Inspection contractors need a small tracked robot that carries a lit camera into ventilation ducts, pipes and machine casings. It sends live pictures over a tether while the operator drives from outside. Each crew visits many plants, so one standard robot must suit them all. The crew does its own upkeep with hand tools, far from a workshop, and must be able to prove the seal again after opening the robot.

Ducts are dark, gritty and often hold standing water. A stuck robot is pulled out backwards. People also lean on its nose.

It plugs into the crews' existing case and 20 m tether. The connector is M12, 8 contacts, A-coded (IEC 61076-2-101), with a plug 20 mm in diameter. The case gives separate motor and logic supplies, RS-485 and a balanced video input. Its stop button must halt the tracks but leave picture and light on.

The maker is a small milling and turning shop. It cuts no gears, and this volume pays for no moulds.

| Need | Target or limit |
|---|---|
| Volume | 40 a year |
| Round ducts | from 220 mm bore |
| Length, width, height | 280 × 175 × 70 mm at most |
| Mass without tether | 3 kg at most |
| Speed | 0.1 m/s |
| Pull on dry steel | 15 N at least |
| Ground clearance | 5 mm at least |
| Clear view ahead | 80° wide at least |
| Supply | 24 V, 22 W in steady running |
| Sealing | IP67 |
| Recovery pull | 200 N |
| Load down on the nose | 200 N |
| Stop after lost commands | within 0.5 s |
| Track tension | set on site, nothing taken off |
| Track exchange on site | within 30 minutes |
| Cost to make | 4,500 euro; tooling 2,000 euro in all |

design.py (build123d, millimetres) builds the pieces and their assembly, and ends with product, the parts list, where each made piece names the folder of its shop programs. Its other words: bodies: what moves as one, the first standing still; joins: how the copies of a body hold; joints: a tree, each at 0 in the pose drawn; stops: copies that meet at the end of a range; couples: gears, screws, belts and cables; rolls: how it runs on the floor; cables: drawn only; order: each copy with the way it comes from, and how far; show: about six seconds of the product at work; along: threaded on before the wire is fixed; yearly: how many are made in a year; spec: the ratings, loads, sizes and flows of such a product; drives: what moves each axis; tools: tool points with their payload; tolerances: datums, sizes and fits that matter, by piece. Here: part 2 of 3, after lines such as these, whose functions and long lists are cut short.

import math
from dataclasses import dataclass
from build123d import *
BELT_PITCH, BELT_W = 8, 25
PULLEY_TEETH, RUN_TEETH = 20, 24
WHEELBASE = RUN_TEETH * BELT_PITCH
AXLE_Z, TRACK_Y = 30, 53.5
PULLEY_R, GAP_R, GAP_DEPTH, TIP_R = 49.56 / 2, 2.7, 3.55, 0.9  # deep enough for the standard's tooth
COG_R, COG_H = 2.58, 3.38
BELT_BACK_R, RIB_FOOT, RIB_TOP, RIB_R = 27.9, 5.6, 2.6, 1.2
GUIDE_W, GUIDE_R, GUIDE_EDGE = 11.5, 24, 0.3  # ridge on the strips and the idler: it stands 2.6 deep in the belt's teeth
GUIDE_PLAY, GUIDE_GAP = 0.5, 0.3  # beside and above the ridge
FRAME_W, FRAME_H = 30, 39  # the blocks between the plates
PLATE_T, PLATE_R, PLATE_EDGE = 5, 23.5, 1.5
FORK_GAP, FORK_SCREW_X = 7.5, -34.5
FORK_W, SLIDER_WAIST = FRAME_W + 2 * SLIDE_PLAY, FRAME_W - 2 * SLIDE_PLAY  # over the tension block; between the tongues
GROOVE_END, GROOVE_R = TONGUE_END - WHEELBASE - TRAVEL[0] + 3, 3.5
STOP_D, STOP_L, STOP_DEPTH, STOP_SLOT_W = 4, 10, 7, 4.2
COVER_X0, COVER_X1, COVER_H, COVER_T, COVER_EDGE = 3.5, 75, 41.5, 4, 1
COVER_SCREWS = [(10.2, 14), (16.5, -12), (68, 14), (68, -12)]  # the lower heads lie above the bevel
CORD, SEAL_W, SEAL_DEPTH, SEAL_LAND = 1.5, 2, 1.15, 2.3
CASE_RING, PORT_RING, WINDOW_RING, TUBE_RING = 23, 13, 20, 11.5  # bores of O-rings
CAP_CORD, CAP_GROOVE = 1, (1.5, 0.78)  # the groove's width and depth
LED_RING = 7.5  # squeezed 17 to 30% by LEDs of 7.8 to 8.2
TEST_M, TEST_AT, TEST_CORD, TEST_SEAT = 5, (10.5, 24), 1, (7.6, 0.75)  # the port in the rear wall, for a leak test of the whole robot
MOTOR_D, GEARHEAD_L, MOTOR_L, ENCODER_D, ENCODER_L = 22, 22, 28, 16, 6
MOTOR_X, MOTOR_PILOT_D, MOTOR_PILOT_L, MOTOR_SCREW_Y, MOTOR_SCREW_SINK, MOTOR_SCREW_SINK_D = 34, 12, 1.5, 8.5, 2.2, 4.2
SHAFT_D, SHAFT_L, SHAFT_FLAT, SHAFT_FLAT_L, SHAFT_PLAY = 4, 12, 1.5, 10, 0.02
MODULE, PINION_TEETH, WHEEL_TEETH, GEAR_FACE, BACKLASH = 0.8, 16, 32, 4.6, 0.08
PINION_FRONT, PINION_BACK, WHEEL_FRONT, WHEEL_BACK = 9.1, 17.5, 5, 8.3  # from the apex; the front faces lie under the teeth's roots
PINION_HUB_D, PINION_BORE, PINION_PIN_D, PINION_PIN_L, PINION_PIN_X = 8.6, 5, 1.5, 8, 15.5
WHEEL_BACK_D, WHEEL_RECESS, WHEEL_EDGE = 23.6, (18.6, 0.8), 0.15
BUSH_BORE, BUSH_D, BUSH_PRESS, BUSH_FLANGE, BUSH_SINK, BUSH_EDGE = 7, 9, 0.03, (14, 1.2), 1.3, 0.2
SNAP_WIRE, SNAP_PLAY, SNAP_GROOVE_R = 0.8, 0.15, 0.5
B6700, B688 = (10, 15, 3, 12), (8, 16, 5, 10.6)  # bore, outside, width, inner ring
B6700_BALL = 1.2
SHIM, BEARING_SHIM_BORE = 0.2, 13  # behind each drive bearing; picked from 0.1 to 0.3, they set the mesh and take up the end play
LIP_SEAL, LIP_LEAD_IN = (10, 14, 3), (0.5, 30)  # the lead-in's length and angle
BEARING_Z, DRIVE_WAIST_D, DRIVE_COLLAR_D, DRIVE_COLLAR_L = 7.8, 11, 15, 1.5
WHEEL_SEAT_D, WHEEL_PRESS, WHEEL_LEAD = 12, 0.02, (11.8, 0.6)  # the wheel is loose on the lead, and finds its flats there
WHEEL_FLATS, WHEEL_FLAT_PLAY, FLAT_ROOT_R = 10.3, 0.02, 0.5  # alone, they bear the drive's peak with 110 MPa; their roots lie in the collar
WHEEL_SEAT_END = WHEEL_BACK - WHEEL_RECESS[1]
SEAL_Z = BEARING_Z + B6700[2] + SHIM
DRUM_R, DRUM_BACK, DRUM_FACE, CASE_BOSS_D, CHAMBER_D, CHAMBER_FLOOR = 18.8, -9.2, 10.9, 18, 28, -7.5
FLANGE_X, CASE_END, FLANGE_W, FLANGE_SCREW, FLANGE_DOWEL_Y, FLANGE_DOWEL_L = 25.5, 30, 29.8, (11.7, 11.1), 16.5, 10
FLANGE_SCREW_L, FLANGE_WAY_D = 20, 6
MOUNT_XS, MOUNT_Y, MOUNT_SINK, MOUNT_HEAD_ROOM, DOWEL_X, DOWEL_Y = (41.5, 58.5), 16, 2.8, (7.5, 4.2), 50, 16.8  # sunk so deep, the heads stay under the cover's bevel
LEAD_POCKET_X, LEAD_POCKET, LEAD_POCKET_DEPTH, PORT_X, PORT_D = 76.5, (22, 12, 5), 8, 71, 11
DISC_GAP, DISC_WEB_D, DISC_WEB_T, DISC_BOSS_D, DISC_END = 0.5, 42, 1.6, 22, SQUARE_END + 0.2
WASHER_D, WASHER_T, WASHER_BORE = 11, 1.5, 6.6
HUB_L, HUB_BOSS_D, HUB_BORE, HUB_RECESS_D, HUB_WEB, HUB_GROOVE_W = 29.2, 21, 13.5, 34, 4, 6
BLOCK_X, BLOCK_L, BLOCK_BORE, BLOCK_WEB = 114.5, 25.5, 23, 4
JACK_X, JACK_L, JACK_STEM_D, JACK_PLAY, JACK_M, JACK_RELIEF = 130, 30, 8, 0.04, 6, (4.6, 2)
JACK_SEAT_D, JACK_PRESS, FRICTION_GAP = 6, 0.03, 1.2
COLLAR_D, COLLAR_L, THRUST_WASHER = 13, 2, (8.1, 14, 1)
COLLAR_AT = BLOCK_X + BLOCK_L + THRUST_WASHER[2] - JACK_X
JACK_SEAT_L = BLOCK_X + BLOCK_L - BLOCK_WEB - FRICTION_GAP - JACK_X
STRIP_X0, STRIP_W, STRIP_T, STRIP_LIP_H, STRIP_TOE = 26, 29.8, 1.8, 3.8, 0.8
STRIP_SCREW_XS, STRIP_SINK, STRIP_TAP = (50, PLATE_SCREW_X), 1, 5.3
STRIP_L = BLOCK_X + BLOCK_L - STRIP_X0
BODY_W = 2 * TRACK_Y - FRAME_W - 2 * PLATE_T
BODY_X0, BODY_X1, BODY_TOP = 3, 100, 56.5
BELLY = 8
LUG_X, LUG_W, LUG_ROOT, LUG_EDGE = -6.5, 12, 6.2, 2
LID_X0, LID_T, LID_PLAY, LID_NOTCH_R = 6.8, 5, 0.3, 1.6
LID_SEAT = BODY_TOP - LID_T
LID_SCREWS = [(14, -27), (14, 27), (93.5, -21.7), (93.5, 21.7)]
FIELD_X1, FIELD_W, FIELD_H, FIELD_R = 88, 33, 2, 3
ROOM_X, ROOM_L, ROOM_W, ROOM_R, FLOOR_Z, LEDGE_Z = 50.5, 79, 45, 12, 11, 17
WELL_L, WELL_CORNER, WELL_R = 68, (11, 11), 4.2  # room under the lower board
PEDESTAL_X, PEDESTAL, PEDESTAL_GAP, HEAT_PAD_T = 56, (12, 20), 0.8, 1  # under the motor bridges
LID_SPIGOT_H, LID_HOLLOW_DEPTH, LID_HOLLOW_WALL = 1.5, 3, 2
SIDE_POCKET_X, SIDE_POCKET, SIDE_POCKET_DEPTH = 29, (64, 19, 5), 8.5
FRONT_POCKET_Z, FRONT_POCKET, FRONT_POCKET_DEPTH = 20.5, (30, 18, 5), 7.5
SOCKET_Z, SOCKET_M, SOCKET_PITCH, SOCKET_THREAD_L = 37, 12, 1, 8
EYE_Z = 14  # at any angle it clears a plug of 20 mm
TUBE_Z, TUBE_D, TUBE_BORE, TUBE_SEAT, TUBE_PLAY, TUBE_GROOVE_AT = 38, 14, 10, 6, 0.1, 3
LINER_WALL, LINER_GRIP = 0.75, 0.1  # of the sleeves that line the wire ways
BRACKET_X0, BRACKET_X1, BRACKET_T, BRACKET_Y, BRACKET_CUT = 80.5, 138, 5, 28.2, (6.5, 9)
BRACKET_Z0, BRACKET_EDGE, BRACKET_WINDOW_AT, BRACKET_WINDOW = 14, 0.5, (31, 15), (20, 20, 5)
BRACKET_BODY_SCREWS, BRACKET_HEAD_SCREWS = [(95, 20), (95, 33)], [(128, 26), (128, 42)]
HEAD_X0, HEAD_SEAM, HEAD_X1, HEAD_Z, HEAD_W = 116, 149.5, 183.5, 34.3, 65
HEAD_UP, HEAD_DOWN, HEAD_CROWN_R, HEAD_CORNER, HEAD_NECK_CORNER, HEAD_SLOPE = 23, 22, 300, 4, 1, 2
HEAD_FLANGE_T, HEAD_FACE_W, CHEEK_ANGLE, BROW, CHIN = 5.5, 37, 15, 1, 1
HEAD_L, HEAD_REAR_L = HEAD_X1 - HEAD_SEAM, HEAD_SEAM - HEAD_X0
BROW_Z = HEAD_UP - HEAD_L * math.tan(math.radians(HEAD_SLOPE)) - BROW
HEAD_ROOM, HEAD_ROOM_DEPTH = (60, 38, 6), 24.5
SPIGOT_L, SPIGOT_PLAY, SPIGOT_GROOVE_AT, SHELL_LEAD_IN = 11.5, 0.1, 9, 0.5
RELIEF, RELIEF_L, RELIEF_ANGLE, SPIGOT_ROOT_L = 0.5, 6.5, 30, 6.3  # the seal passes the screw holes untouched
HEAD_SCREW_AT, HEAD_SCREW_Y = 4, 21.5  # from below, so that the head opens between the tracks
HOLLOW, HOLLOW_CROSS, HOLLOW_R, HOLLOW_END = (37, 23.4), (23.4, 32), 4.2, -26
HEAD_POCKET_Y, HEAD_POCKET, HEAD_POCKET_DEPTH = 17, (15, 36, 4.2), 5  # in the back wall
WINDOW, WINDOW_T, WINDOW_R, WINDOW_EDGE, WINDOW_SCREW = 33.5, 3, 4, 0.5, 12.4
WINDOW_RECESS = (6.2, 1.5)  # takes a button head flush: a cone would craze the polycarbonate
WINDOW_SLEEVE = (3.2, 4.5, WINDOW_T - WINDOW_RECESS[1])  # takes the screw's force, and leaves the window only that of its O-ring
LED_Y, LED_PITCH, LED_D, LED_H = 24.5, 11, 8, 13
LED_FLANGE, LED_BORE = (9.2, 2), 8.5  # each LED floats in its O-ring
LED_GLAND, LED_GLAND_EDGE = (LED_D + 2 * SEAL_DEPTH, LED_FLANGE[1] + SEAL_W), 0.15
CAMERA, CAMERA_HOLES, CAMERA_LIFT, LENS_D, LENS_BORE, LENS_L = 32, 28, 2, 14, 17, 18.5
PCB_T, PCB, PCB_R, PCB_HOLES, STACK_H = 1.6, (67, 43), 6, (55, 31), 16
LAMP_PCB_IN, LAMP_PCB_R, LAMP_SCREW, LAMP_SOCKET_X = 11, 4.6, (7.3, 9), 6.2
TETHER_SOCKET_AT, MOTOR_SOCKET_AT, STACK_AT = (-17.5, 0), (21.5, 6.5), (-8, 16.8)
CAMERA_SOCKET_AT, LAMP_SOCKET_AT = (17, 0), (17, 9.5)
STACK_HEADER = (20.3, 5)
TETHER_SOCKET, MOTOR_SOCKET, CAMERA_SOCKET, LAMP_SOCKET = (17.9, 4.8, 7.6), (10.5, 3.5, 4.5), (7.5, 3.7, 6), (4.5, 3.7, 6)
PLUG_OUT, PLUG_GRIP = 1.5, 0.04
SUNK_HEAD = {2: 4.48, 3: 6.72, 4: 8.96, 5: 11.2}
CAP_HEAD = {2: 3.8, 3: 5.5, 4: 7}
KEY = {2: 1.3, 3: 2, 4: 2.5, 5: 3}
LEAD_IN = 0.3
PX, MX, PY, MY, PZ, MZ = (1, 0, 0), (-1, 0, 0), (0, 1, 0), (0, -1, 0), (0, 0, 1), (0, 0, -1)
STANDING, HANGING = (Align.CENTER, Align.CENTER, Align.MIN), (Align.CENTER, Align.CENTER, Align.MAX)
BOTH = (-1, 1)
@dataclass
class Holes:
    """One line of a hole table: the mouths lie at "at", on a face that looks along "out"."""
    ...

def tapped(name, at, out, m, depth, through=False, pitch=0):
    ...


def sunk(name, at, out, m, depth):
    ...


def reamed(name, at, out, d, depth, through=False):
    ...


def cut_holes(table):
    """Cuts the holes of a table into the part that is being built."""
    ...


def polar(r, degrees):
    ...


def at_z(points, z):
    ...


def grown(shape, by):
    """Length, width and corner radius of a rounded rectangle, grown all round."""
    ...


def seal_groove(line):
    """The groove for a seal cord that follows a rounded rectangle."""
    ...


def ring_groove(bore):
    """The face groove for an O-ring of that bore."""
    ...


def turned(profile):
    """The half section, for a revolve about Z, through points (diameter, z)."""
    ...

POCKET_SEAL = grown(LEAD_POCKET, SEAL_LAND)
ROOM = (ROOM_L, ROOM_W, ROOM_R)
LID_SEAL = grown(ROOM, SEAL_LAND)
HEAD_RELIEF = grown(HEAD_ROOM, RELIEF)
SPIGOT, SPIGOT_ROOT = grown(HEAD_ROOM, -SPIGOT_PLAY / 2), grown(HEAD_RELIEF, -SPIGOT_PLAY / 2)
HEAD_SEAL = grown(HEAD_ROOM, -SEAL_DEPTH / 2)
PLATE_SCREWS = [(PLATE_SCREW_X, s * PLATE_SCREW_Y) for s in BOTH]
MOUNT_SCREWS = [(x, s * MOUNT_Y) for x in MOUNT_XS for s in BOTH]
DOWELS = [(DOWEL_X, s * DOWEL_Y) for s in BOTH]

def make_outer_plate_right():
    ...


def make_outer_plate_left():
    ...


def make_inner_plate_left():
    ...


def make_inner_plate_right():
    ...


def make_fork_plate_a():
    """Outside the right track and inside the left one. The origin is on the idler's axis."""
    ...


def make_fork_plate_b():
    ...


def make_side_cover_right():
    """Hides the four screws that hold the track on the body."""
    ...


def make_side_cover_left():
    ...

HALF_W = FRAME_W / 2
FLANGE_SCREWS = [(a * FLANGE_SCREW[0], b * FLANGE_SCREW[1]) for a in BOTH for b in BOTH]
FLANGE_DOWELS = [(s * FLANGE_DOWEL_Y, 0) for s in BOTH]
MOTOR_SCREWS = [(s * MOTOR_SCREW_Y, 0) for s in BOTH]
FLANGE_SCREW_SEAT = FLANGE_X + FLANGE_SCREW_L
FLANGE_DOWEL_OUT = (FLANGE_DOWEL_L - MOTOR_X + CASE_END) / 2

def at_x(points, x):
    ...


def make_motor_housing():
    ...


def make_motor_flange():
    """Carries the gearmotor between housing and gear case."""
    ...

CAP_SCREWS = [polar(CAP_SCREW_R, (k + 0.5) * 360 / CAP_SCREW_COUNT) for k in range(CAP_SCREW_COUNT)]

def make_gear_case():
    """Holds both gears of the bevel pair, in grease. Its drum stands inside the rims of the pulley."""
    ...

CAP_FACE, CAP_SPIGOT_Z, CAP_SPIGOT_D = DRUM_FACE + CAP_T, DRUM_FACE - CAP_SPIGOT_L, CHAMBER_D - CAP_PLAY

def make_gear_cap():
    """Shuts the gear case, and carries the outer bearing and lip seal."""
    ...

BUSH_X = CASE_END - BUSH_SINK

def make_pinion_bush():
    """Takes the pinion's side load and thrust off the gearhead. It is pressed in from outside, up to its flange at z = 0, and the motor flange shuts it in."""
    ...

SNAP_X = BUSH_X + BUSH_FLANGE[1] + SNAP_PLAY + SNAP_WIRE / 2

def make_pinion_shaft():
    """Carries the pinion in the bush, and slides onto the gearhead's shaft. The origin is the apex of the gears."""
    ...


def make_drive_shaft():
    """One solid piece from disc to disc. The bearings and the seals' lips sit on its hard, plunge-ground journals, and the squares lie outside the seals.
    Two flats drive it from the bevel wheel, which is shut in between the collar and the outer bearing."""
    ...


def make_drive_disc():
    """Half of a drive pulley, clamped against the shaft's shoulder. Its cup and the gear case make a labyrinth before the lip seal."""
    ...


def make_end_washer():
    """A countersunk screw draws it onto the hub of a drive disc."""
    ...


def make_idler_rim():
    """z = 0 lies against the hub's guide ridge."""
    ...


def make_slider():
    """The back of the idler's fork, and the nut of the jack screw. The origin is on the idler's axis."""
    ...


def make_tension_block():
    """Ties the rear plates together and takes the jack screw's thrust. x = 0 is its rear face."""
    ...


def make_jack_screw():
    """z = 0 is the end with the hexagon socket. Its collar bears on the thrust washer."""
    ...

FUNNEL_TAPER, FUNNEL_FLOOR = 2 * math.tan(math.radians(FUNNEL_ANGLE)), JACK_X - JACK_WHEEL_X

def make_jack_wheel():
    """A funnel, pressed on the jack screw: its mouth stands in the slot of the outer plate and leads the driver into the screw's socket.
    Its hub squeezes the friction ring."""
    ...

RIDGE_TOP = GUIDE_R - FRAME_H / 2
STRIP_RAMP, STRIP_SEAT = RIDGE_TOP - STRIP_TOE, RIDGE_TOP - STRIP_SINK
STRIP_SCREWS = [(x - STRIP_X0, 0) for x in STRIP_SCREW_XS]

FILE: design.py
STRIP_HOLES = [Holes("screw heads", at_z(STRIP_SCREWS, RIDGE_TOP), PZ, 8.5, STRIP_SINK, "flat"),
               sunk("screws", at_z(STRIP_SCREWS, STRIP_SEAT), PZ, 3, STRIP_SEAT)]


def ridge_outline():
    with BuildSketch() as outline:
        with Locations((STRIP_L / 2, 0)):
            SlotOverall(STRIP_L, GUIDE_W)
    return outline.sketch


def strip_channel():
    """The way of the belt's teeth, between the ridge and the lips; it runs out at both ends."""
    with BuildSketch() as channel:
        with Locations((STRIP_L / 2, 0)):
            RectangleRounded(STRIP_L + 4 * GROOVE_R, BELT_W + 2 * GUIDE_PLAY, GROOVE_R)
        add(ridge_outline(), mode=Mode.SUBTRACT)
    return channel.sketch


def make_support_strip():
    """The belt's teeth slide on it; the ridge and both lips take the side drag of a turn."""
    with BuildPart() as strip:
        Box(STRIP_L, STRIP_W, STRIP_LIP_H, align=(Align.MIN, Align.CENTER, Align.MIN))
        extrude(Pos(0, 0, STRIP_T) * strip_channel(), RIDGE_TOP, mode=Mode.SUBTRACT)
        extrude(ridge_outline(), RIDGE_TOP)
        for x, way in ((0, -1), (STRIP_L, 1)):
            split(bisect_by=Plane((x, 0, STRIP_TOE), z_dir=(way, 0, 1)), keep=Keep.BOTTOM)
        cut_holes(STRIP_HOLES)
    return strip.part


# ======================================================================== body
BOARD_SCREWS = [(a * PCB_HOLES[0] / 2, b * PCB_HOLES[1] / 2) for a in BOTH for b in BOTH]
ON_SIDE = lambda points, y: [(x, y, z) for x, z in points]
ABOUT_AXLE = lambda points: [(x, AXLE_Z + y) for x, y in points]
BODY_HOLES = [
    tapped("lid screws", at_z(LID_SCREWS, LID_SEAT), PZ, 5, 8.5),
    tapped("board spacers", [(ROOM_X + x, y, LEDGE_Z) for x, y in BOARD_SCREWS], PZ, 3, 5.7),
    *[tapped("mounting screws", ON_SIDE(ABOUT_AXLE(MOUNT_SCREWS), s * BODY_W / 2), (0, s, 0), 4, 8.4) for s in BOTH],  # core holes milled flat, 1.2 short of the sealed room: a drill's point would leave 0.2
    *[reamed("dowels", ON_SIDE(ABOUT_AXLE(DOWELS), s * BODY_W / 2), (0, s, 0), 3.02, 5.5) for s in BOTH],
    *[Holes("wire port", [(PORT_X, s * BODY_W / 2, AXLE_Z)], (0, s, 0), PORT_D, (BODY_W - ROOM_W) / 2 + 1, through=True) for s in BOTH],
    *[tapped("bracket screws", ON_SIDE(BRACKET_BODY_SCREWS, s * BRACKET_Y), (0, s, 0), 4, 8.2) for s in BOTH],
    tapped("tether socket", [(BODY_X0, 0, SOCKET_Z)], MX, SOCKET_M, ROOM_X - ROOM_L / 2 - BODY_X0 + 1, True, SOCKET_PITCH),
    tapped("recovery eye", [(BODY_X0, 0, EYE_Z)], MX, 4, 8.2),
    tapped("test port", [(BODY_X0, *TEST_AT)], MX, TEST_M, ROOM_X - ROOM_L / 2 - BODY_X0 + 1, True),
    Holes("O-ring of the test plug", [(BODY_X0, *TEST_AT)], MX, *TEST_SEAT, "flat"),
    Holes("cable tube seat", [(BODY_X1, 0, TUBE_Z)], PX, TUBE_D, TUBE_SEAT, "bore", mouth=TUBE_D + 1),
    Holes("cable way", [(BODY_X1, 0, TUBE_Z)], PX, TUBE_BORE, BODY_X1 - ROOM_X - ROOM_L / 2 + 1, through=True),
]


def body_outline():
    """Seen from above: two lugs reach back to the axle, with the tether between them."""
    with BuildSketch() as outline:
        with Locations((LUG_X, 0)):
            Rectangle(BODY_X1 - LUG_X, BODY_W, align=(Align.MIN, Align.CENTER))
            Rectangle(BODY_X0 - LUG_X, BODY_W - 2 * LUG_W, align=(Align.MIN, Align.CENTER), mode=Mode.SUBTRACT)
        fillet([v for v in outline.vertices() if abs(v.X - BODY_X0) < 0.01], LUG_ROOT)
    return outline.sketch


def well_outline():
    """The room under the power board; the corners stay, for its spacers."""
    with BuildSketch() as outline:
        with Locations((ROOM_X, 0)):
            Rectangle(WELL_L, ROOM_W - 2 * WELL_CORNER[1])
            Rectangle(WELL_L - 2 * WELL_CORNER[0], ROOM_W - 1)
        fillet(outline.vertices(), WELL_R)
        with Locations((PEDESTAL_X, 0)):
            RectangleRounded(*PEDESTAL, 2, mode=Mode.SUBTRACT)
    return outline.sketch


def make_body():
    with BuildPart() as body:
        extrude(Pos(0, 0, BELLY) * body_outline(), BODY_TOP - BELLY)
        chamfer(body.edges().group_by(Axis.X)[0].filter_by(Axis.Y), LUG_EDGE)
        with Locations((LID_X0 - LID_PLAY, 0, LID_SEAT)):
            Box(BODY_X1, BODY_W, LID_T, align=(Align.MIN, Align.CENTER, Align.MIN), mode=Mode.SUBTRACT)
        with Locations(*[(BRACKET_X0, s * (BRACKET_Y + BRACKET_T), 0) for s in BOTH]):
            Box(BODY_X1, 2 * BRACKET_T, BODY_TOP, align=(Align.MIN, Align.CENTER, Align.MIN), mode=Mode.SUBTRACT)
        with BuildSketch(Plane.XY.offset(LEDGE_Z)):
            with Locations((ROOM_X, 0)):
                RectangleRounded(*ROOM)
        extrude(amount=BODY_TOP, mode=Mode.SUBTRACT)
        extrude(Pos(0, 0, FLOOR_Z) * well_outline(), LEDGE_Z - FLOOR_Z, mode=Mode.SUBTRACT)
        with Locations((PEDESTAL_X, 0, LEDGE_Z)):
            Box(*PEDESTAL, PEDESTAL_GAP, align=HANGING, mode=Mode.SUBTRACT)
        extrude(Pos(ROOM_X, 0, LID_SEAT) * seal_groove(LID_SEAL), -SEAL_DEPTH, mode=Mode.SUBTRACT)
        for s in BOTH:
            side = Plane((0, s * BODY_W / 2, AXLE_Z), x_dir=PX, z_dir=(0, s, 0))
            extrude(side * Pos(PORT_X, 0) * ring_groove(PORT_RING), -SEAL_DEPTH, mode=Mode.SUBTRACT)
            with BuildSketch(side):
                with Locations((SIDE_POCKET_X, 0)):
                    RectangleRounded(*SIDE_POCKET)
            extrude(amount=-SIDE_POCKET_DEPTH, mode=Mode.SUBTRACT)
        with BuildSketch(Plane.YZ.offset(BODY_X1)):
            with Locations((0, FRONT_POCKET_Z)):
                RectangleRounded(*FRONT_POCKET)
        extrude(amount=-FRONT_POCKET_DEPTH, mode=Mode.SUBTRACT)
        cut_holes(BODY_HOLES)
    return body.part


LID_HOLES = [sunk("lid screws", at_z(LID_SCREWS, LID_T), PZ, 5, LID_T)]
LID_SPIGOT = grown(ROOM, -LID_PLAY)
LID_HOLLOW = grown(LID_SPIGOT, -LID_HOLLOW_WALL)


def lid_outline():
    with BuildSketch() as outline:
        with Locations((LID_X0, 0)):
            Rectangle(BRACKET_X0 - LID_PLAY - LID_X0, BODY_W, align=(Align.MIN, Align.CENTER))
            Rectangle(BODY_X1 - LID_X0, 2 * (BRACKET_Y - LID_PLAY), align=(Align.MIN, Align.CENTER))
        fillet([v for v in outline.vertices() if LID_X0 + 1 < v.X < BODY_X1 - 1 and abs(v.Y) < BRACKET_Y], LID_NOTCH_R)
    return outline.sketch


def field_outline():
    with BuildSketch() as outline:
        with Locations((LID_X0, 0)):
            Rectangle(FIELD_X1 - LID_X0, FIELD_W, align=(Align.MIN, Align.CENTER))
        fillet(outline.vertices().group_by(Axis.X)[-1], FIELD_R)
    return outline.sketch


def make_lid():
    """z = 0 is the sealing face."""
    with BuildPart() as lid:
        extrude(lid_outline(), LID_T)
        extrude(field_outline(), LID_T + FIELD_H)
        with BuildSketch():
            with Locations((ROOM_X, 0)):
                RectangleRounded(*LID_SPIGOT)
        extrude(amount=-LID_SPIGOT_H)
        chamfer(lid.edges().group_by(Axis.Z)[0], LEAD_IN)
        with BuildSketch(Plane.XY.offset(LID_HOLLOW_DEPTH)):
            with Locations((ROOM_X, 0)):
                RectangleRounded(*LID_HOLLOW)
        extrude(amount=-LID_T, mode=Mode.SUBTRACT)
        cut_holes(LID_HOLES)
    return lid.part


BRACKET_SCREWS = [(x - BRACKET_X0, z - BRACKET_Z0) for x, z in BRACKET_BODY_SCREWS + BRACKET_HEAD_SCREWS]
BRACKET_HOLES = [sunk("screws", at_z(BRACKET_SCREWS, BRACKET_T), PZ, 4, BRACKET_T)]


def bracket_outline():
    long, high = BRACKET_X1 - BRACKET_X0, BODY_TOP - BRACKET_Z0
    back, down = BRACKET_CUT
    with BuildSketch() as outline:
        Polygon((0, 0), (long - back, 0), (long, down), (long, high - down), (long - back, high), (0, high), align=None)
    return outline.sketch


def make_head_bracket_right():
    """The origin is the lower rear corner of the face that lies on body and head."""
    with BuildPart() as bracket:
        extrude(bracket_outline(), BRACKET_T)
        chamfer(bracket.edges().group_by(Axis.Z)[0].sort_by(Axis.X)[0], BRACKET_EDGE)
        with BuildSketch():
            with Locations(BRACKET_WINDOW_AT):
                RectangleRounded(*BRACKET_WINDOW)
        extrude(amount=BRACKET_T, mode=Mode.SUBTRACT)
        cut_holes(BRACKET_HOLES)
    return bracket.part


def make_head_bracket_left():
    return mirror(make_head_bracket_right(), Plane.XZ)


TUBE_L = HEAD_X0 - BODY_X1 + 2 * TUBE_SEAT - 0.4
TUBE_OD, TUBE_GROOVE_D = TUBE_D - TUBE_PLAY, TUBE_D - 2 * SEAL_DEPTH


def make_cable_tube():
    """Leads the camera and lamp wires, sealed, across the gap between body and head."""
    with BuildPart() as tube:
        Cylinder(TUBE_OD / 2, TUBE_L)
        Hole(TUBE_BORE / 2)
        chamfer(tube.edges().filter_by(GeomType.CIRCLE), LEAD_IN)
        with BuildSketch(Plane.XZ):
            with Locations(*[(TUBE_GROOVE_D / 2, s * (TUBE_L / 2 - TUBE_GROOVE_AT)) for s in BOTH]):
                Rectangle(SEAL_W, SEAL_W, align=(Align.MIN, Align.CENTER))
        revolve(axis=Axis.Z, mode=Mode.SUBTRACT)
    return tube.part


# ======================================================================== camera head
# Both shells have their origin in the seam, on the camera's axis.
def head_section(width, corner):
    """Across the head: a flat bottom and a crowned top."""
    edge = HEAD_UP - HEAD_CROWN_R + math.sqrt(HEAD_CROWN_R ** 2 - (width / 2) ** 2)
    with BuildSketch(Plane.YZ) as outline:
        with BuildLine():
            Polyline((-width / 2, edge), (-width / 2, -HEAD_DOWN), (width / 2, -HEAD_DOWN), (width / 2, edge))
            ThreePointArc((width / 2, edge), (0, HEAD_UP), (-width / 2, edge))
        make_face()
        fillet(outline.vertices(), corner)
    return outline.sketch


def head_slope(way):
    """The facet that falls from the seam toward the front (1) or the back (-1)."""
    run, rise = polar(1, HEAD_SLOPE)
    return Plane((0, 0, HEAD_UP - 0.05), x_dir=PY, z_dir=(way * rise, 0, run))


def cheek(side):
    run, rise = polar(1, CHEEK_ANGLE)
    return Plane((HEAD_L, side * HEAD_FACE_W / 2, 0), x_dir=PZ, z_dir=(run, side * rise, 0))


WINDOW_SCREWS = [(a * WINDOW_SCREW, b * WINDOW_SCREW) for a in BOTH for b in BOTH]
LEDS = [(s * LED_Y, k * LED_PITCH) for s in BOTH for k in (-1, 0, 1)]
LAMP_SCREWS = [(s * (LED_Y - LAMP_SCREW[0]), k * LAMP_SCREW[1]) for s in BOTH for k in BOTH]
CAMERA_SCREWS = [(a * CAMERA_HOLES / 2, b * CAMERA_HOLES / 2) for a in BOTH for b in BOTH]
HEAD_SCREWS = [(HEAD_SCREW_AT, s * HEAD_SCREW_Y) for s in BOTH]
HEAD_FRONT_HOLES = [
    Holes("lens", [(HEAD_ROOM_DEPTH, 0, 0)], MX, LENS_BORE, HEAD_L - HEAD_ROOM_DEPTH, through=True),
    Holes("LED glands", at_x(LEDS, HEAD_ROOM_DEPTH), MX, *LED_GLAND, "bore", mouth=LED_GLAND[0] + 2 * LED_GLAND_EDGE),
    Holes("LEDs", at_x(LEDS, HEAD_ROOM_DEPTH), MX, LED_BORE, HEAD_L - HEAD_ROOM_DEPTH, through=True),
    tapped("lamp board screws", at_x(LAMP_SCREWS, HEAD_ROOM_DEPTH), MX, 2, 5.2),
    tapped("window screws", at_x(WINDOW_SCREWS, HEAD_L), PX, 3, 6.4),
    sunk("shell screws", at_z(HEAD_SCREWS, -HEAD_DOWN), MZ, 3, HEAD_DOWN - HEAD_RELIEF[1] / 2),
]


def make_head_front():
    with BuildPart() as shell:
        extrude(head_section(HEAD_W, HEAD_CORNER), HEAD_L, dir=PX)
        for face in (head_slope(1), cheek(-1), cheek(1)):
            split(bisect_by=face, keep=Keep.BOTTOM)
        split(bisect_by=Plane((HEAD_L, 0, BROW_Z), z_dir=(1, 0, 1)), keep=Keep.BOTTOM)
        split(bisect_by=Plane((HEAD_L, 0, CHIN - HEAD_DOWN), z_dir=(1, 0, -1)), keep=Keep.BOTTOM)
        with BuildSketch(Plane.YZ):
            RectangleRounded(*HEAD_ROOM)
        extrude(amount=HEAD_ROOM_DEPTH, mode=Mode.SUBTRACT)
        with BuildSketch(Plane.YZ.offset(RELIEF_L)) as relief:
            RectangleRounded(*HEAD_RELIEF)
        extrude(amount=-RELIEF_L, mode=Mode.SUBTRACT)
        extrude(relief.sketch, SPIGOT_GROOVE_AT - RELIEF_L, taper=RELIEF_ANGLE, mode=Mode.SUBTRACT)
        chamfer(shell.faces().sort_by(Axis.X)[0].inner_wires()[0].edges(), LEAD_IN)
        extrude(Plane.YZ.offset(HEAD_L) * ring_groove(WINDOW_RING), -SEAL_DEPTH, mode=Mode.SUBTRACT)
        cut_holes(HEAD_FRONT_HOLES)
    return shell.part


HEAD_REAR_HOLES = [
    tapped("camera screws", at_x(CAMERA_SCREWS, SPIGOT_L), PX, 2, 5.2),
    Holes("cable tube seat", [(-HEAD_REAR_L, 0, TUBE_Z - HEAD_Z)], MX, TUBE_D, TUBE_SEAT, "bore", mouth=TUBE_D + 1),
    Holes("cable way", [(-HEAD_REAR_L, 0, TUBE_Z - HEAD_Z)], MX, TUBE_BORE, HEAD_REAR_L + HOLLOW_END, through=True),
    tapped("shell screws", at_z(HEAD_SCREWS, -SPIGOT_ROOT[1] / 2), MZ, 3, 6.3),
    *[tapped("bracket screws", [(x - HEAD_SEAM, s * BRACKET_Y, z - HEAD_Z) for x, z in BRACKET_HEAD_SCREWS], (0, s, 0), 4, 6.1) for s in BOTH],
]


def hollow_outline():
    """The room behind the camera; the corners stay, for its screws."""
    with BuildSketch(Plane.YZ) as outline:
        Rectangle(*HOLLOW)
        Rectangle(*HOLLOW_CROSS)
        fillet([v for v in outline.vertices() if abs(v.X) > HOLLOW[0] / 2 - 0.1 or abs(v.Y) > HOLLOW_CROSS[1] / 2 - 0.1], HOLLOW_R)
    return outline.sketch


def make_head_rear():
    with BuildPart() as shell:
        extrude(head_section(HEAD_W, HEAD_CORNER), HEAD_FLANGE_T, dir=MX)
        extrude(head_section(2 * BRACKET_Y, HEAD_NECK_CORNER), HEAD_REAR_L, dir=MX)
        split(bisect_by=head_slope(-1), keep=Keep.BOTTOM)
        with BuildSketch(Plane.YZ):
            RectangleRounded(*SPIGOT)
        extrude(amount=SPIGOT_L)
        chamfer(shell.edges().group_by(Axis.X)[-1], SHELL_LEAD_IN)
        with BuildSketch(Plane.YZ):
            RectangleRounded(*SPIGOT_ROOT)
        extrude(amount=SPIGOT_ROOT_L)
        with BuildSketch(Plane.YZ.offset(SPIGOT_GROOVE_AT)):
            RectangleRounded(*HEAD_ROOM)
            RectangleRounded(*grown(HEAD_ROOM, -SEAL_DEPTH), mode=Mode.SUBTRACT)
        extrude(amount=SEAL_W / 2, both=True, mode=Mode.SUBTRACT)
        extrude(Pos(HOLLOW_END, 0, 0) * hollow_outline(), SPIGOT_L - HOLLOW_END, dir=PX, mode=Mode.SUBTRACT)
        with BuildSketch(Plane.YZ.offset(-HEAD_REAR_L)):
            with Locations(*[(s * HEAD_POCKET_Y, 0) for s in BOTH]):
                RectangleRounded(*HEAD_POCKET)
        extrude(amount=HEAD_POCKET_DEPTH, mode=Mode.SUBTRACT)
        cut_holes(HEAD_REAR_HOLES)
    return shell.part


WINDOW_HOLES = [Holes("screw heads", at_z(WINDOW_SCREWS, WINDOW_T), PZ, *WINDOW_RECESS, "flat"),
                Holes("sleeves", at_z(WINDOW_SCREWS, WINDOW_T), PZ, WINDOW_SLEEVE[1] + 0.15, WINDOW_T, "flat", True)]


def make_window():
    with BuildPart() as window:
        with BuildSketch():
            RectangleRounded(WINDOW, WINDOW, WINDOW_R)
        extrude(amount=WINDOW_T)
        chamfer(window.edges().group_by(Axis.Z)[-1], WINDOW_EDGE)
        cut_holes(WINDOW_HOLES)
    return window.part


# ======================================================================== boards
def stack_board_outline():
    with BuildSketch() as outline:
        RectangleRounded(*PCB, PCB_R)
    return outline.sketch


def make_power_board():
    with BuildPart() as board:
        extrude(stack_board_outline(), PCB_T)
        with Locations(*BOARD_SCREWS):
            Hole(3.2 / 2)
    return board.part


def make_control_board():
    return make_power_board()


LAMP_BOARD_SCREWS = [(LAMP_SCREW[0], s * LAMP_SCREW[1]) for s in BOTH]


def lamp_board_outline():
    with BuildSketch() as outline:
        with Locations((-LAMP_PCB_R, 0)):
            RectangleRounded(LAMP_PCB_IN + LAMP_PCB_R, 2 * (LED_PITCH + LAMP_PCB_R), LAMP_PCB_R, align=(Align.MIN, Align.CENTER))
    return outline.sketch


def make_lamp_board():
    """The origin is under the middle LED; X points toward the lens."""
    with BuildPart() as board:
        extrude(lamp_board_outline(), PCB_T)
        with Locations(*LAMP_BOARD_SCREWS):
            Hole(2.2 / 2)
    return board.part


# ======================================================================== bought parts
def along_belt(r, shift):
    """One place for each pitch of the belt, r from the pulleys' axes, with Y pointing outward."""
    run = [Pos(-WHEELBASE / 2 + (k + shift) * BELT_PITCH, r) for k in range(RUN_TEETH)]
    turn = [Pos(WHEELBASE / 2, 0) * Rot(0, 0, -(k + shift) * 360 / PULLEY_TEETH) * Pos(0, r) for k in range(PULLEY_TEETH // 2)]
    return [Rot(0, 0, half) * place for half in (0, 180) for place in run + turn]


def make_track_belt():
    """About the middle of the track. The tread is ground into its backing, and the guide groove into its teeth."""
    foot = BELT_BACK_R - AXLE_Z - 0.2
    with BuildSketch() as rib:
        Polygon((-RIB_FOOT / 2, foot), (RIB_FOOT / 2, foot), (RIB_TOP / 2, 0), (-RIB_TOP / 2, 0), align=None)
        fillet(rib.vertices().group_by(Axis.Y)[-1], RIB_R)
    with BuildPart() as belt:
        with BuildSketch():
            SlotCenterToCenter(WHEELBASE, 2 * BELT_BACK_R)
            with Locations(*along_belt(AXLE_Z, 0)):
                add(rib.sketch)
            SlotCenterToCenter(WHEELBASE, 2 * PULLEY_R + 0.04, mode=Mode.SUBTRACT)
            with Locations(*along_belt(PULLEY_R - COG_H, 0.5)):
                SlotOverall(COG_H + COG_R, 2 * COG_R, rotation=90, align=(Align.MIN, Align.CENTER))
        extrude(amount=BELT_W / 2, both=True)
        with BuildSketch():
            SlotCenterToCenter(WHEELBASE, 2 * (GUIDE_R + GUIDE_GAP))
        extrude(amount=GUIDE_W / 2 + GUIDE_PLAY, both=True, mode=Mode.SUBTRACT)
    return belt.part


def make_gearmotor():
    """Gearhead, motor and encoder. z = 0 is the mounting face; the shaft points along Z."""
    with BuildPart() as motor:
        Cylinder(MOTOR_D / 2, GEARHEAD_L, align=HANGING)
        Cylinder(MOTOR_D / 2 - 0.1, GEARHEAD_L + MOTOR_L, align=HANGING)
        Cylinder(ENCODER_D / 2, GEARHEAD_L + MOTOR_L + ENCODER_L, align=HANGING)
        Cylinder(MOTOR_PILOT_D / 2, MOTOR_PILOT_L, align=STANDING)
        cut_holes([Holes("shaft", [(0, 0, MOTOR_PILOT_L)], PZ, SHAFT_D + 0.04, MOTOR_PILOT_L + 8.1),
                   Holes("face screws", [(0, s * MOTOR_SCREW_Y, 0) for s in BOTH], PZ, 2, 4.5)])
    return motor.part


def make_gearmotor_shaft():
    with BuildPart() as shaft:
        with Locations((0, 0, -8)):
            Cylinder(SHAFT_D / 2, SHAFT_L + 8, align=STANDING)
        with Locations((SHAFT_FLAT, 0, SHAFT_L)):
            Box(SHAFT_D, SHAFT_D, SHAFT_FLAT_L, align=(Align.MIN, Align.CENTER, Align.MAX), mode=Mode.SUBTRACT)
    return shaft.part


def bevel_blank(teeth, mate, front, back, hub_d):
    """A straight bevel gear with its apex at the origin, from z = -front to -back; a gap lies toward X.
    Nothing stands above the root cone, so the cutter runs out freely at both ends of a tooth."""
    cone = math.atan2(teeth, mate)
    sin, cos = math.sin(cone), math.cos(cone)
    slant, spur_r = MODULE * math.hypot(teeth, mate) / 2, MODULE * teeth / (2 * cos)
    toe = 1 - GEAR_FACE / slant
    heel = lambda up, across=0: Vector(slant * sin + up * cos, across, up * sin - slant * cos)
    involute = lambda angle: math.tan(angle) - angle

    def flank(up, side):
        r, base_r = spur_r + up, spur_r * math.cos(math.radians(20))
        half = (math.pi * MODULE + BACKLASH) / (4 * spur_r) - involute(math.radians(20)) + involute(math.acos(min(1, base_r / r)))
        return heel(r * math.cos(half) - spur_r, side * r * math.sin(half))

    tip, root = heel(MODULE), heel(-1.6 * MODULE)
    rim = [heel((slant * cos - front / toe) / sin) * toe, tip * toe, tip, root]
    profile = [(0, -front), *[(2 * p.X, p.Z) for p in rim], (hub_d, root.Z), (hub_d, -back), (0, -back)]
    with BuildPart() as gear:
        revolve(turned(profile), Axis.Z)
        heights = [k * MODULE for k in (-1.25, -0.5, 0, 0.5, 1.3)]
        gap = [flank(up, 1) for up in heights] + [flank(up, -1) for up in heights[::-1]]
        cutter = Solid.make_loft([Wire.make_polygon([p * k for p in gap]) for k in (toe - 0.05, 1.05)], ruled=True)
        with PolarLocations(0, teeth):
            add(cutter, mode=Mode.SUBTRACT)
    return gear.part


def make_snap_ring():
    with BuildPart() as ring:
        Torus(BUSH_BORE / 2, SNAP_WIRE / 2, major_angle=335)
    return ring.part


def make_bevel_pinion():
    """The hub is on its back, and the bore is plain. It slides onto the pinion shaft and is turned there until the pin's holes meet."""
    with BuildPart() as pinion:
        add(bevel_blank(PINION_TEETH, WHEEL_TEETH, PINION_FRONT, PINION_BACK, PINION_HUB_D).rotate(Axis.Z, 180 / PINION_TEETH))
        cut_holes([reamed("bore", [(0, 0, -PINION_BACK)], MZ, PINION_BORE, PINION_BACK - PINION_FRONT, True),
                   Holes("cross pin", [(0, PINION_HUB_D / 2, -PINION_PIN_X)], PY, PINION_PIN_D, PINION_HUB_D, through=True)])
    return pinion.part


def make_bevel_wheel():
    """Its supplier faces off the hub on its back, to make room for the outer bearing, and broaches the bore right through."""
    floor_d, depth = WHEEL_RECESS
    with BuildPart() as wheel:
        add(bevel_blank(WHEEL_TEETH, PINION_TEETH, WHEEL_FRONT, WHEEL_BACK, WHEEL_BACK_D))
        with Locations((0, 0, -WHEEL_BACK)):
            Cone(floor_d / 2 + depth, floor_d / 2, depth, align=STANDING, mode=Mode.SUBTRACT)
        with BuildSketch():
            Circle(WHEEL_SEAT_D / 2)
            Rectangle(WHEEL_FLATS + WHEEL_FLAT_PLAY, WHEEL_BACK_D, mode=Mode.INTERSECT)
        extrude(amount=-WHEEL_BACK, mode=Mode.SUBTRACT)
        chamfer(wheel.edges().filter_by(GeomType.CIRCLE).filter_by(lambda e: e.radius < WHEEL_SEAT_D / 2 + 0.01).group_by(Axis.Z)[-1], WHEEL_EDGE)
    return wheel.part


def make_ring(bore, outside, width):
    """A bearing ring, spacer or washer, standing on z = 0."""
    with BuildPart() as ring:
        Cylinder(outside / 2, width, align=STANDING)
        Hole(bore / 2)
    return ring.part

def make_liner(hole, length):
    return make_ring(hole - 2 * LINER_WALL, hole + LINER_GRIP, length)


def make_bearing(size):
    bore, outside, width, inner = size
    return make_ring(bore, inner, width), make_ring(inner + 0.4, outside, width)


def make_drive_bearing():
    """An open bearing: the inner ring with its balls, and the outer ring with its raceway."""
    inner_ring, outer_ring = make_bearing(B6700)
    pitch_r, middle = (B6700[0] + B6700[1]) / 4, (0, 0, B6700[2] / 2)
    with BuildPart() as inner:
        add(inner_ring)
        with Locations(middle):
            Torus(pitch_r, B6700_BALL / 2)
    with BuildPart() as outer:
        add(outer_ring)
        with Locations(middle):
            Torus(pitch_r, B6700_BALL / 2 + 0.01, mode=Mode.SUBTRACT)
    return inner.part, outer.part


def make_lip_seal():
    """One lip faces the grease and one the water. Lips and rim are drawn into the shaft and the seat that they press on."""
    bore, seat, width = LIP_SEAL
    half = [(seat + 0.2, width / 2 - 0.05), (seat - 1.4, width / 2 - 0.05), (seat - 1.4, 0.3), (bore + 1.6, 0.3), (bore + 0.5, 1.1), (bore - 0.4, 0.8), (bore + 0.8, 0.1)]
    with BuildPart() as seal:
        revolve(turned(half + [(d, -z) for d, z in half[::-1]]), Axis.Z)
    return seal.part


def make_o_ring(bore, cord=CORD):
    with BuildPart() as ring:
        Torus((bore + cord) / 2, cord / 2)
    return ring.part


def make_seal_cord(line):
    """An O-ring as it lies in a groove along a rounded rectangle."""
    with BuildPart() as cord:
        with BuildSketch(mode=Mode.PRIVATE) as way:
            RectangleRounded(*line)
        with BuildSketch(Plane.YZ):
            with Locations((line[1] / 2, 0)):
                Circle(CORD / 2)
        sweep(path=way.sketch.wire())
    return cord.part


def make_pad(length, width, thickness):
    with BuildPart() as pad:
        Box(length, width, thickness, align=STANDING)
    return pad.part


def make_pin(d, length):
    with BuildPart() as pin:
        Cylinder(d / 2, length, align=STANDING)
        chamfer(pin.edges().filter_by(GeomType.CIRCLE), d / 10)
    return pin.part


def key_socket(across, top, depth):
    with BuildSketch(Plane.XY.offset(top)) as hexagon:
        RegularPolygon(across / 2, 6, major_radius=False)
    extrude(hexagon.sketch, -depth, mode=Mode.SUBTRACT)


def make_sunk_screw(m, length):
    with BuildPart() as screw:
        revolve(turned([(0, 0), (SUNK_HEAD[m], 0), (m, (m - SUNK_HEAD[m]) / 2), (m, m / 10 - length), (0.8 * m, -length), (0, -length)]), Axis.Z)
        key_socket(KEY[m], 0, 0.4 * m)
    return screw.part


def make_cap_screw(m, length):
    with BuildPart() as screw:
        revolve(turned([(0, m), (0.9 * CAP_HEAD[m], m), (CAP_HEAD[m], 0.9 * m), (CAP_HEAD[m], 0), (m, 0), (m, m / 10 - length), (0.8 * m, -length), (0, -length)]), Axis.Z)
        key_socket(0.75 * m, m, 0.55 * m)
    return screw.part


def make_button_screw(m, length):
    with BuildPart() as screw:
        Cylinder(0.95 * m, 0.55 * m, align=STANDING)
        fillet(screw.edges().group_by(Axis.Z)[-1], 0.45 * m)
        Cylinder(m / 2, length, align=HANGING)
        chamfer(screw.edges().group_by(Axis.Z)[0], m / 10)
        key_socket(KEY[m], 0.55 * m, 0.35 * m)
    return screw.part


def make_board_spacer():
    with BuildPart() as spacer:
        with BuildSketch():
            RegularPolygon(5 / 2, 6, major_radius=False)
        extrude(amount=STACK_H)
        Cylinder(3 / 2, 6, align=HANGING)
        cut_holes([Holes("screw", [(0, 0, STACK_H)], PZ, 3, 7)])
    return spacer.part


def make_stack_header():
    """Pin header, 2 x 8 at 2.54 mm."""
    with BuildPart() as header:
        Box(*STACK_HEADER, 2.5, align=STANDING)
        with GridLocations(2.54, 2.54, 8, 2):
            Box(0.64, 0.64, STACK_H - 3, align=STANDING)
    return header.part


def make_stack_socket():
    """Socket strip, 2 x 8 at 2.54 mm. It hangs under z = 0."""
    with BuildPart() as socket:
        Box(*STACK_HEADER, 8.5, align=HANGING)
        with Locations((0, 0, -2)), GridLocations(2.54, 2.54, 8, 2):
            Box(0.64, 0.64, 6.5, align=HANGING, mode=Mode.SUBTRACT)
    return socket.part


def make_plug(size, grip=PLUG_GRIP):
    """In its socket's coordinates: it comes from +Z, and its rib keys it."""
    length, thick, depth = size
    with BuildPart() as plug:
        with Locations((0, 0, 1)):
            Box(length - 1 + grip, thick - 1 + grip, depth - 1 + PLUG_OUT, align=STANDING)
        with Locations((0, thick / 4, depth / 2)):
            Box(1, thick / 2, depth / 2 + PLUG_OUT, align=STANDING)
    return plug.part


def make_socket(size):
    with BuildPart() as socket:
        Box(*size, align=STANDING)
        add(make_plug(size, 0), mode=Mode.SUBTRACT)
    return socket.part


def make_tether_socket():
    """M12 male receptacle, 8 contacts, A-coded, to IEC 61076-2-101. z = 0 bears on the wall."""
    with BuildPart() as socket:
        with BuildSketch():
            RegularPolygon(15 / 2, 6, major_radius=False)
        extrude(amount=4)
        Cylinder(SOCKET_M / 2, 15, align=STANDING)
        Cylinder(SOCKET_M / 2, SOCKET_THREAD_L, align=HANGING)
        cut_holes([Holes("mouth", [(0, 0, 15)], PZ, 8.4, 9)])
        with Locations((0, 0, 6)):
            Cylinder(0.4, 6, align=STANDING)
            with PolarLocations(2.75, 7):
                Cylinder(0.4, 6, align=STANDING)
    return socket.part


def make_recovery_eye():
    with BuildPart() as eye:
        Cylinder(4.5, 3, align=STANDING)
        Cylinder(4 / 2, 7, align=HANGING)
        with Locations(Plane((0, 0, 8.5), x_dir=PX, z_dir=PY)):
            Torus(5.8, 1.8)
    return eye.part


def make_camera():
    """Board camera, 32 mm square with holes at 28 mm, and an M12 x 0.5 lens. z = 0 is the board's back."""
    with BuildPart() as camera:
        with BuildSketch():
            RectangleRounded(CAMERA, CAMERA, 2)
            with Locations(*CAMERA_SCREWS):
                Circle(2.2 / 2, mode=Mode.SUBTRACT)
        extrude(amount=PCB_T)
        Box(16, 16, PCB_T + 5, align=STANDING)
        Cylinder(LENS_D / 2, PCB_T + LENS_L, align=STANDING)
        Box(9, 4, 4, align=HANGING)
        cut_holes([Holes("front glass", [(0, 0, PCB_T + LENS_L)], PZ, 8, 1, mouth=10)])
    return camera.part


def make_led():
    with BuildPart() as led:
        Cylinder(LED_FLANGE[0] / 2, LED_FLANGE[1], align=STANDING)
        Cylinder(LED_D / 2, LED_H - LED_D / 2, align=STANDING)
        with Locations((0, 0, LED_H - LED_D / 2)):
            Sphere(LED_D / 2, arc_size1=0, align=STANDING)
    return led.part


# ======================================================================== assembly
def facing(point, out, x_dir=None):
    """The place of a part whose Z points along out."""
    return Location(Plane(point, z_dir=out) if x_dir is None else Plane(point, x_dir=x_dir, z_dir=out))


def in_tracks(*places):
    """Those places in the right track, then in the left one."""
    return [track * place for track in TRACKS for place in places]


TRACKS = RIGHT, LEFT = [facing((0, s * TRACK_Y, AXLE_Z), (0, s, 0), PX) for s in BOTH]
OVER = Rot(180, 0, 0)
SIDES = (Location(), OVER)  # the outer and the inner side of a track
IDLER, HEAD = Pos(WHEELBASE, 0, 0), Pos(HEAD_SEAM, 0, HEAD_Z)
MOTOR, APEX = facing((MOTOR_X, 0, 0), MX, PZ), facing((0, 0, 0), MX, PZ)
JACK = facing((JACK_X, 0, 0), PX, PY)
TEST_PORT = facing((BODY_X0, *TEST_AT), MX)
POWER_BOARD = Pos(ROOM_X, 0, LEDGE_Z)
CONTROL_BOARD = POWER_BOARD * Pos(0, 0, PCB_T + STACK_H)
LAMP_BOARDS = [HEAD * facing((HEAD_ROOM_DEPTH - PCB_T, s * LED_Y, 0), PX, (0, -s, 0)) for s in BOTH]
BRACKETS = [facing((BRACKET_X0, s * BRACKET_Y, BRACKET_Z0), (0, s, 0), PX) for s in BOTH]
CAMERA_AT = HEAD * facing((SPIGOT_L + CAMERA_LIFT, 0, 0), PX, PY)
HOLLOW_X, WALL_X = HEAD_SEAM + HOLLOW_END, ROOM_X + ROOM_L / 2
TUBE = facing(((BODY_X1 + HEAD_X0) / 2, 0, TUBE_Z), PX)
TETHER_PLUG = POWER_BOARD * facing((*TETHER_SOCKET_AT, PCB_T + TETHER_SOCKET[1] / 2), MX, MY)
MOTOR_PLUGS = [POWER_BOARD * Pos(MOTOR_SOCKET_AT[0], s * MOTOR_SOCKET_AT[1], PCB_T) for s in BOTH]
CAMERA_PLUG = CONTROL_BOARD * facing((*CAMERA_SOCKET_AT, PCB_T + CAMERA_SOCKET[1] / 2), PX, PY)
LAMP_PLUGS = [CONTROL_BOARD * facing((LAMP_SOCKET_AT[0], s * LAMP_SOCKET_AT[1], PCB_T + LAMP_SOCKET[1] / 2), PX, PY) for s in BOTH]
LAMP_PLUGS += [board * facing((LAMP_SOCKET_X, 0, 0), MZ, PY) for board in LAMP_BOARDS]

if __name__ == "__main__":
    fork_a, fork_b, disc, rim, strip = make_fork_plate_a(), make_fork_plate_b(), make_drive_disc(), make_idler_rim(), make_support_strip()
    inner6700, outer6700 = make_drive_bearing()
    inner688, outer688 = make_bearing(B688)
    plate_screw, head_screw, end_screw = make_sunk_screw(5, 12), make_sunk_screw(3, 8), make_sunk_screw(4, 10)
    at_both_ends = lambda z: in_tracks(*[side * Pos(0, 0, z) for side in SIDES])
    idler_bearings = in_tracks(*[IDLER * side * Pos(0, 0, HUB_L / 2 - B688[2]) for side in SIDES])
    strips = [facing((STRIP_X0, s * FRAME_H / 2, 0), (0, s, 0), PX) for s in BOTH]
    plate_face, fork_face, cover_face = HALF_W + PLATE_T, FORK_W / 2 + PLATE_T, HALF_W + PLATE_T + COVER_T
    copies = lambda part, places: [place * part for place in places]
    assembly = Compound(children=[
        Location() * make_body(),  # Body-1
        Pos(0, 0, LID_SEAT) * make_lid(),  # Lid-1
        Pos(ROOM_X, 0, LID_SEAT - SEAL_DEPTH / 2) * make_seal_cord(LID_SEAL),  # Lid seal-1
        *copies(plate_screw, [Pos(x, y, BODY_TOP) for x, y in LID_SCREWS]),  # Lid screw
        facing((BODY_X0, 0, SOCKET_Z), MX, PY) * make_tether_socket(),  # Tether socket-1
        facing((BODY_X0, 0, EYE_Z), MX, PY) * make_recovery_eye(),  # Recovery eye-1
        TEST_PORT * make_button_screw(TEST_M, 6),  # Test plug-1
        TEST_PORT * Pos(0, 0, -TEST_SEAT[1] / 2) * make_o_ring(TEST_M, TEST_CORD),  # Test O-ring-1
        Pos(PEDESTAL_X, 0, LEDGE_Z - (PEDESTAL_GAP + HEAT_PAD_T) / 2) * make_pad(*PEDESTAL, HEAT_PAD_T),  # Bridge heat pad-1
        POWER_BOARD * make_power_board(),  # Power board-1
        CONTROL_BOARD * make_control_board(),  # Control board-1
        *copies(make_board_spacer(), [POWER_BOARD * Pos(x, y, PCB_T) for x, y in BOARD_SCREWS]),  # Board spacer
        *copies(make_cap_screw(3, 6), [CONTROL_BOARD * Pos(x, y, PCB_T) for x, y in BOARD_SCREWS]),  # Board screw
        POWER_BOARD * Pos(*STACK_AT, PCB_T) * make_stack_header(),  # Stack header-1
        CONTROL_BOARD * Pos(*STACK_AT) * make_stack_socket(),  # Stack socket-1
        TETHER_PLUG * make_socket(TETHER_SOCKET),  # Inlet socket-1
        TETHER_PLUG * make_plug(TETHER_SOCKET),  # Inlet plug-1
        *copies(make_socket(MOTOR_SOCKET), MOTOR_PLUGS),  # Motor socket
        *copies(make_plug(MOTOR_SOCKET), MOTOR_PLUGS),  # Motor plug
        CAMERA_PLUG * make_socket(CAMERA_SOCKET),  # Camera socket-1
        CAMERA_PLUG * make_plug(CAMERA_SOCKET),  # Camera plug-1
        *copies(make_socket(LAMP_SOCKET), LAMP_PLUGS),  # Lamp socket
        *copies(make_plug(LAMP_SOCKET), LAMP_PLUGS),  # Lamp plug

        BRACKETS[0] * make_head_bracket_right(),  # Head bracket right-1
        BRACKETS[1] * make_head_bracket_left(),  # Head bracket left-1
        *copies(make_sunk_screw(4, 12), [facing((x, s * (BRACKET_Y + BRACKET_T), z), (0, s, 0)) for s in BOTH for x, z in BRACKET_BODY_SCREWS]),  # Bracket screw
        *copies(end_screw, [facing((x, s * (BRACKET_Y + BRACKET_T), z), (0, s, 0)) for s in BOTH for x, z in BRACKET_HEAD_SCREWS]),  # Head screw
        TUBE * make_cable_tube(),  # Cable tube-1
        facing((WALL_X, 0, TUBE_Z), PX) * make_liner(TUBE_BORE, HOLLOW_X - WALL_X),  # Tube sleeve-1
        *copies(make_o_ring(TUBE_RING), [TUBE * Pos(0, 0, s * (TUBE_L / 2 - TUBE_GROOVE_AT)) for s in BOTH]),  # Tube O-ring
        HEAD * make_head_rear(),  # Head rear-1
        HEAD * make_head_front(),  # Head front-1
        HEAD * facing((SPIGOT_GROOVE_AT, 0, 0), PX, PY) * make_seal_cord(HEAD_SEAL),  # Head seal-1
        *copies(head_screw, [HEAD * facing(p, MZ) for p in at_z(HEAD_SCREWS, -HEAD_DOWN)]),  # Shell screw
        HEAD * facing((HEAD_L, 0, 0), PX, PY) * make_window(),  # Window-1
        HEAD * facing((HEAD_L - SEAL_DEPTH / 2, 0, 0), PX) * make_o_ring(WINDOW_RING),  # Window O-ring-1
        *copies(make_ring(*WINDOW_SLEEVE), [HEAD * facing(p, PX) for p in at_x(WINDOW_SCREWS, HEAD_L)]),  # Window sleeve
        *copies(make_button_screw(3, 6), [HEAD * facing(p, PX) for p in at_x(WINDOW_SCREWS, HEAD_L + WINDOW_T - WINDOW_RECESS[1])]),  # Window screw
        CAMERA_AT * make_camera(),  # Camera-1
        *copies(make_ring(2.2, 4, CAMERA_LIFT), [CAMERA_AT * Pos(x, y, -CAMERA_LIFT) for x, y in CAMERA_SCREWS]),  # Camera spacer
        *copies(make_cap_screw(2, 8), [CAMERA_AT * Pos(x, y, PCB_T) for x, y in CAMERA_SCREWS]),  # Camera screw
        *copies(make_lamp_board(), LAMP_BOARDS),  # Lamp board
        *copies(make_led(), [board * Pos(0, k * LED_PITCH, PCB_T) for board in LAMP_BOARDS for k in (-1, 0, 1)]),  # LED
        *copies(make_o_ring(LED_RING), [HEAD * facing(p, PX) for p in at_x(LEDS, HEAD_ROOM_DEPTH + LED_GLAND[1] - CORD / 2)]),  # LED O-ring
        *copies(make_cap_screw(2, 6), [board * Pos(x, y, 0) * OVER for board in LAMP_BOARDS for x, y in LAMP_BOARD_SCREWS]),  # Lamp screw

        RIGHT * Pos(0, 0, HALF_W) * make_outer_plate_right(),  # Outer plate right-1
        LEFT * Pos(0, 0, HALF_W) * make_outer_plate_left(),  # Outer plate left-1
        RIGHT * OVER * Pos(0, 0, HALF_W) * make_inner_plate_right(),  # Inner plate right-1
        LEFT * OVER * Pos(0, 0, HALF_W) * make_inner_plate_left(),  # Inner plate left-1
        RIGHT * Pos(0, 0, plate_face) * make_side_cover_right(),  # Side cover right-1
        LEFT * Pos(0, 0, plate_face) * make_side_cover_left(),  # Side cover left-1
        *copies(make_sunk_screw(5, 8), [track * Pos(x, -s * y, cover_face) for s, track in zip(BOTH, TRACKS) for x, y in COVER_SCREWS]),  # Cover screw
        *copies(make_motor_housing(), TRACKS),  # Motor housing
        *copies(make_cap_screw(4, 45), in_tracks(*[Pos(x, y, plate_face - MOUNT_SINK) for x, y in MOUNT_SCREWS])),  # Mounting screw
        *copies(make_pin(3, 10), in_tracks(*[Pos(x, y, HALF_W - 6) for x, y in DOWELS])),  # Plate dowel
        *copies(make_pin(3, 16), in_tracks(*[OVER * Pos(x, y, HALF_W - 6) for x, y in DOWELS])),  # Body dowel
        *copies(make_seal_cord(POCKET_SEAL), in_tracks(Pos(LEAD_POCKET_X, 0, SEAL_DEPTH / 2 - HALF_W))),  # Pocket O-ring
        *copies(make_o_ring(PORT_RING), in_tracks(Pos(PORT_X, 0, -plate_face - SEAL_DEPTH / 2))),  # Port O-ring
        *copies(make_liner(PORT_D, TRACK_Y - HALF_W - ROOM_W / 2), in_tracks(OVER * Pos(PORT_X, 0, HALF_W))),  # Lead sleeve
        *copies(make_motor_flange(), TRACKS),  # Motor flange
        *copies(make_o_ring(CASE_RING), in_tracks(*[facing((x, 0, 0), PX) for x in (CASE_END - SEAL_DEPTH / 2, MOTOR_X + SEAL_DEPTH / 2)])),  # Case O-ring
        *copies(make_cap_screw(3, FLANGE_SCREW_L), in_tracks(*[facing(p, PX) for p in at_x(FLANGE_SCREWS, FLANGE_SCREW_SEAT)])),  # Flange screw
        *copies(make_pin(3, FLANGE_DOWEL_L), in_tracks(*[facing(p, PX) for p in at_x(FLANGE_DOWELS, CASE_END - FLANGE_DOWEL_OUT)])),  # Flange dowel
        *copies(make_gearmotor(), in_tracks(MOTOR)),  # Gearmotor
        *copies(make_gearmotor_shaft(), in_tracks(MOTOR)),  # Gearmotor shaft
        *copies(make_cap_screw(2, 5), in_tracks(*[facing(p, MX) for p in at_x(MOTOR_SCREWS, CASE_END + MOTOR_SCREW_SINK)])),  # Gearhead screw
        *copies(make_gear_case(), TRACKS),  # Gear case
        *copies(make_pinion_bush(), in_tracks(facing((BUSH_X, 0, 0), MX))),  # Pinion bush
        *copies(make_pinion_shaft(), in_tracks(APEX)),  # Pinion shaft
        *copies(make_bevel_pinion(), in_tracks(APEX)),  # Bevel pinion
        *copies(make_ring(0.6 * PINION_PIN_D, PINION_PIN_D + 0.04, PINION_PIN_L), in_tracks(facing((PINION_PIN_X, -PINION_PIN_L / 2, 0), PY))),  # Pinion pin
        *copies(make_snap_ring(), in_tracks(facing((SNAP_X, 0, 0), PX))),  # Pinion ring
        *copies(make_drive_shaft(), TRACKS),  # Drive shaft
        *copies(make_bevel_wheel(), in_tracks(OVER)),  # Bevel wheel
        *copies(make_ring(B6700[0] + 0.1, B6700[3], BEARING_Z - WHEEL_SEAT_END), in_tracks(Pos(0, 0, WHEEL_SEAT_END))),  # Wheel shim
        *copies(inner6700, at_both_ends(BEARING_Z)),  # Drive bearing inner
        *copies(outer6700, at_both_ends(BEARING_Z)),  # Drive bearing outer
        *copies(make_ring(BEARING_SHIM_BORE, B6700[1], SHIM), at_both_ends(SEAL_Z - SHIM)),  # Bearing shim
        *copies(make_gear_cap(), TRACKS),  # Gear cap
        *copies(make_o_ring(CHAMBER_D - CAP_GROOVE[1] - CAP_CORD, CAP_CORD), in_tracks(Pos(0, 0, DRUM_FACE - CAP_GROOVE[0] / 2))),  # Cap O-ring
        *copies(make_sunk_screw(2, 6), in_tracks(*[Pos(x, y, CAP_FACE) for x, y in CAP_SCREWS])),  # Gear cap screw
        *copies(make_lip_seal(), at_both_ends(SEAL_Z + LIP_SEAL[2] / 2)),  # Lip seal
        *copies(disc, at_both_ends(0)),  # Drive disc
        *copies(make_end_washer(), at_both_ends(DISC_END)),  # End washer
        *copies(end_screw, at_both_ends(DISC_END + WASHER_T)),  # End screw
        *copies(make_tension_block(), in_tracks(Pos(BLOCK_X, 0, 0))),  # Tension block
        *copies(plate_screw, in_tracks(*[side * Pos(x, y, plate_face) for side in SIDES for x, y in PLATE_SCREWS])),  # Plate screw
        *copies(strip, in_tracks(*strips)),  # Support strip
        *copies(head_screw, in_tracks(*[place * Pos(x, y, STRIP_SEAT) for place in strips for x, y in STRIP_SCREWS])),  # Strip screw
        *copies(make_jack_screw(), in_tracks(JACK)),  # Jack screw
        *copies(make_ring(*THRUST_WASHER), in_tracks(JACK * Pos(0, 0, COLLAR_AT - THRUST_WASHER[2]))),  # Thrust washer
        *copies(make_jack_wheel(), in_tracks(JACK * Pos(0, 0, -FUNNEL_FLOOR))),  # Jack wheel
        *copies(make_o_ring(JACK_STEM_D), in_tracks(JACK * Pos(0, 0, JACK_SEAT_L + FRICTION_GAP / 2))),  # Friction ring
        *copies(make_slider(), in_tracks(IDLER)),  # Slider
        *copies(make_pin(STOP_D, STOP_L), in_tracks(*[IDLER * side * Pos(FORK_SCREW_X, 0, SLIDER_WAIST / 2 - STOP_DEPTH) for side in SIDES])),  # Stop pin
        *copies(fork_a, [RIGHT * IDLER * Pos(0, 0, FORK_W / 2), LEFT * IDLER * OVER * Pos(0, 0, FORK_W / 2)]),  # Fork plate A
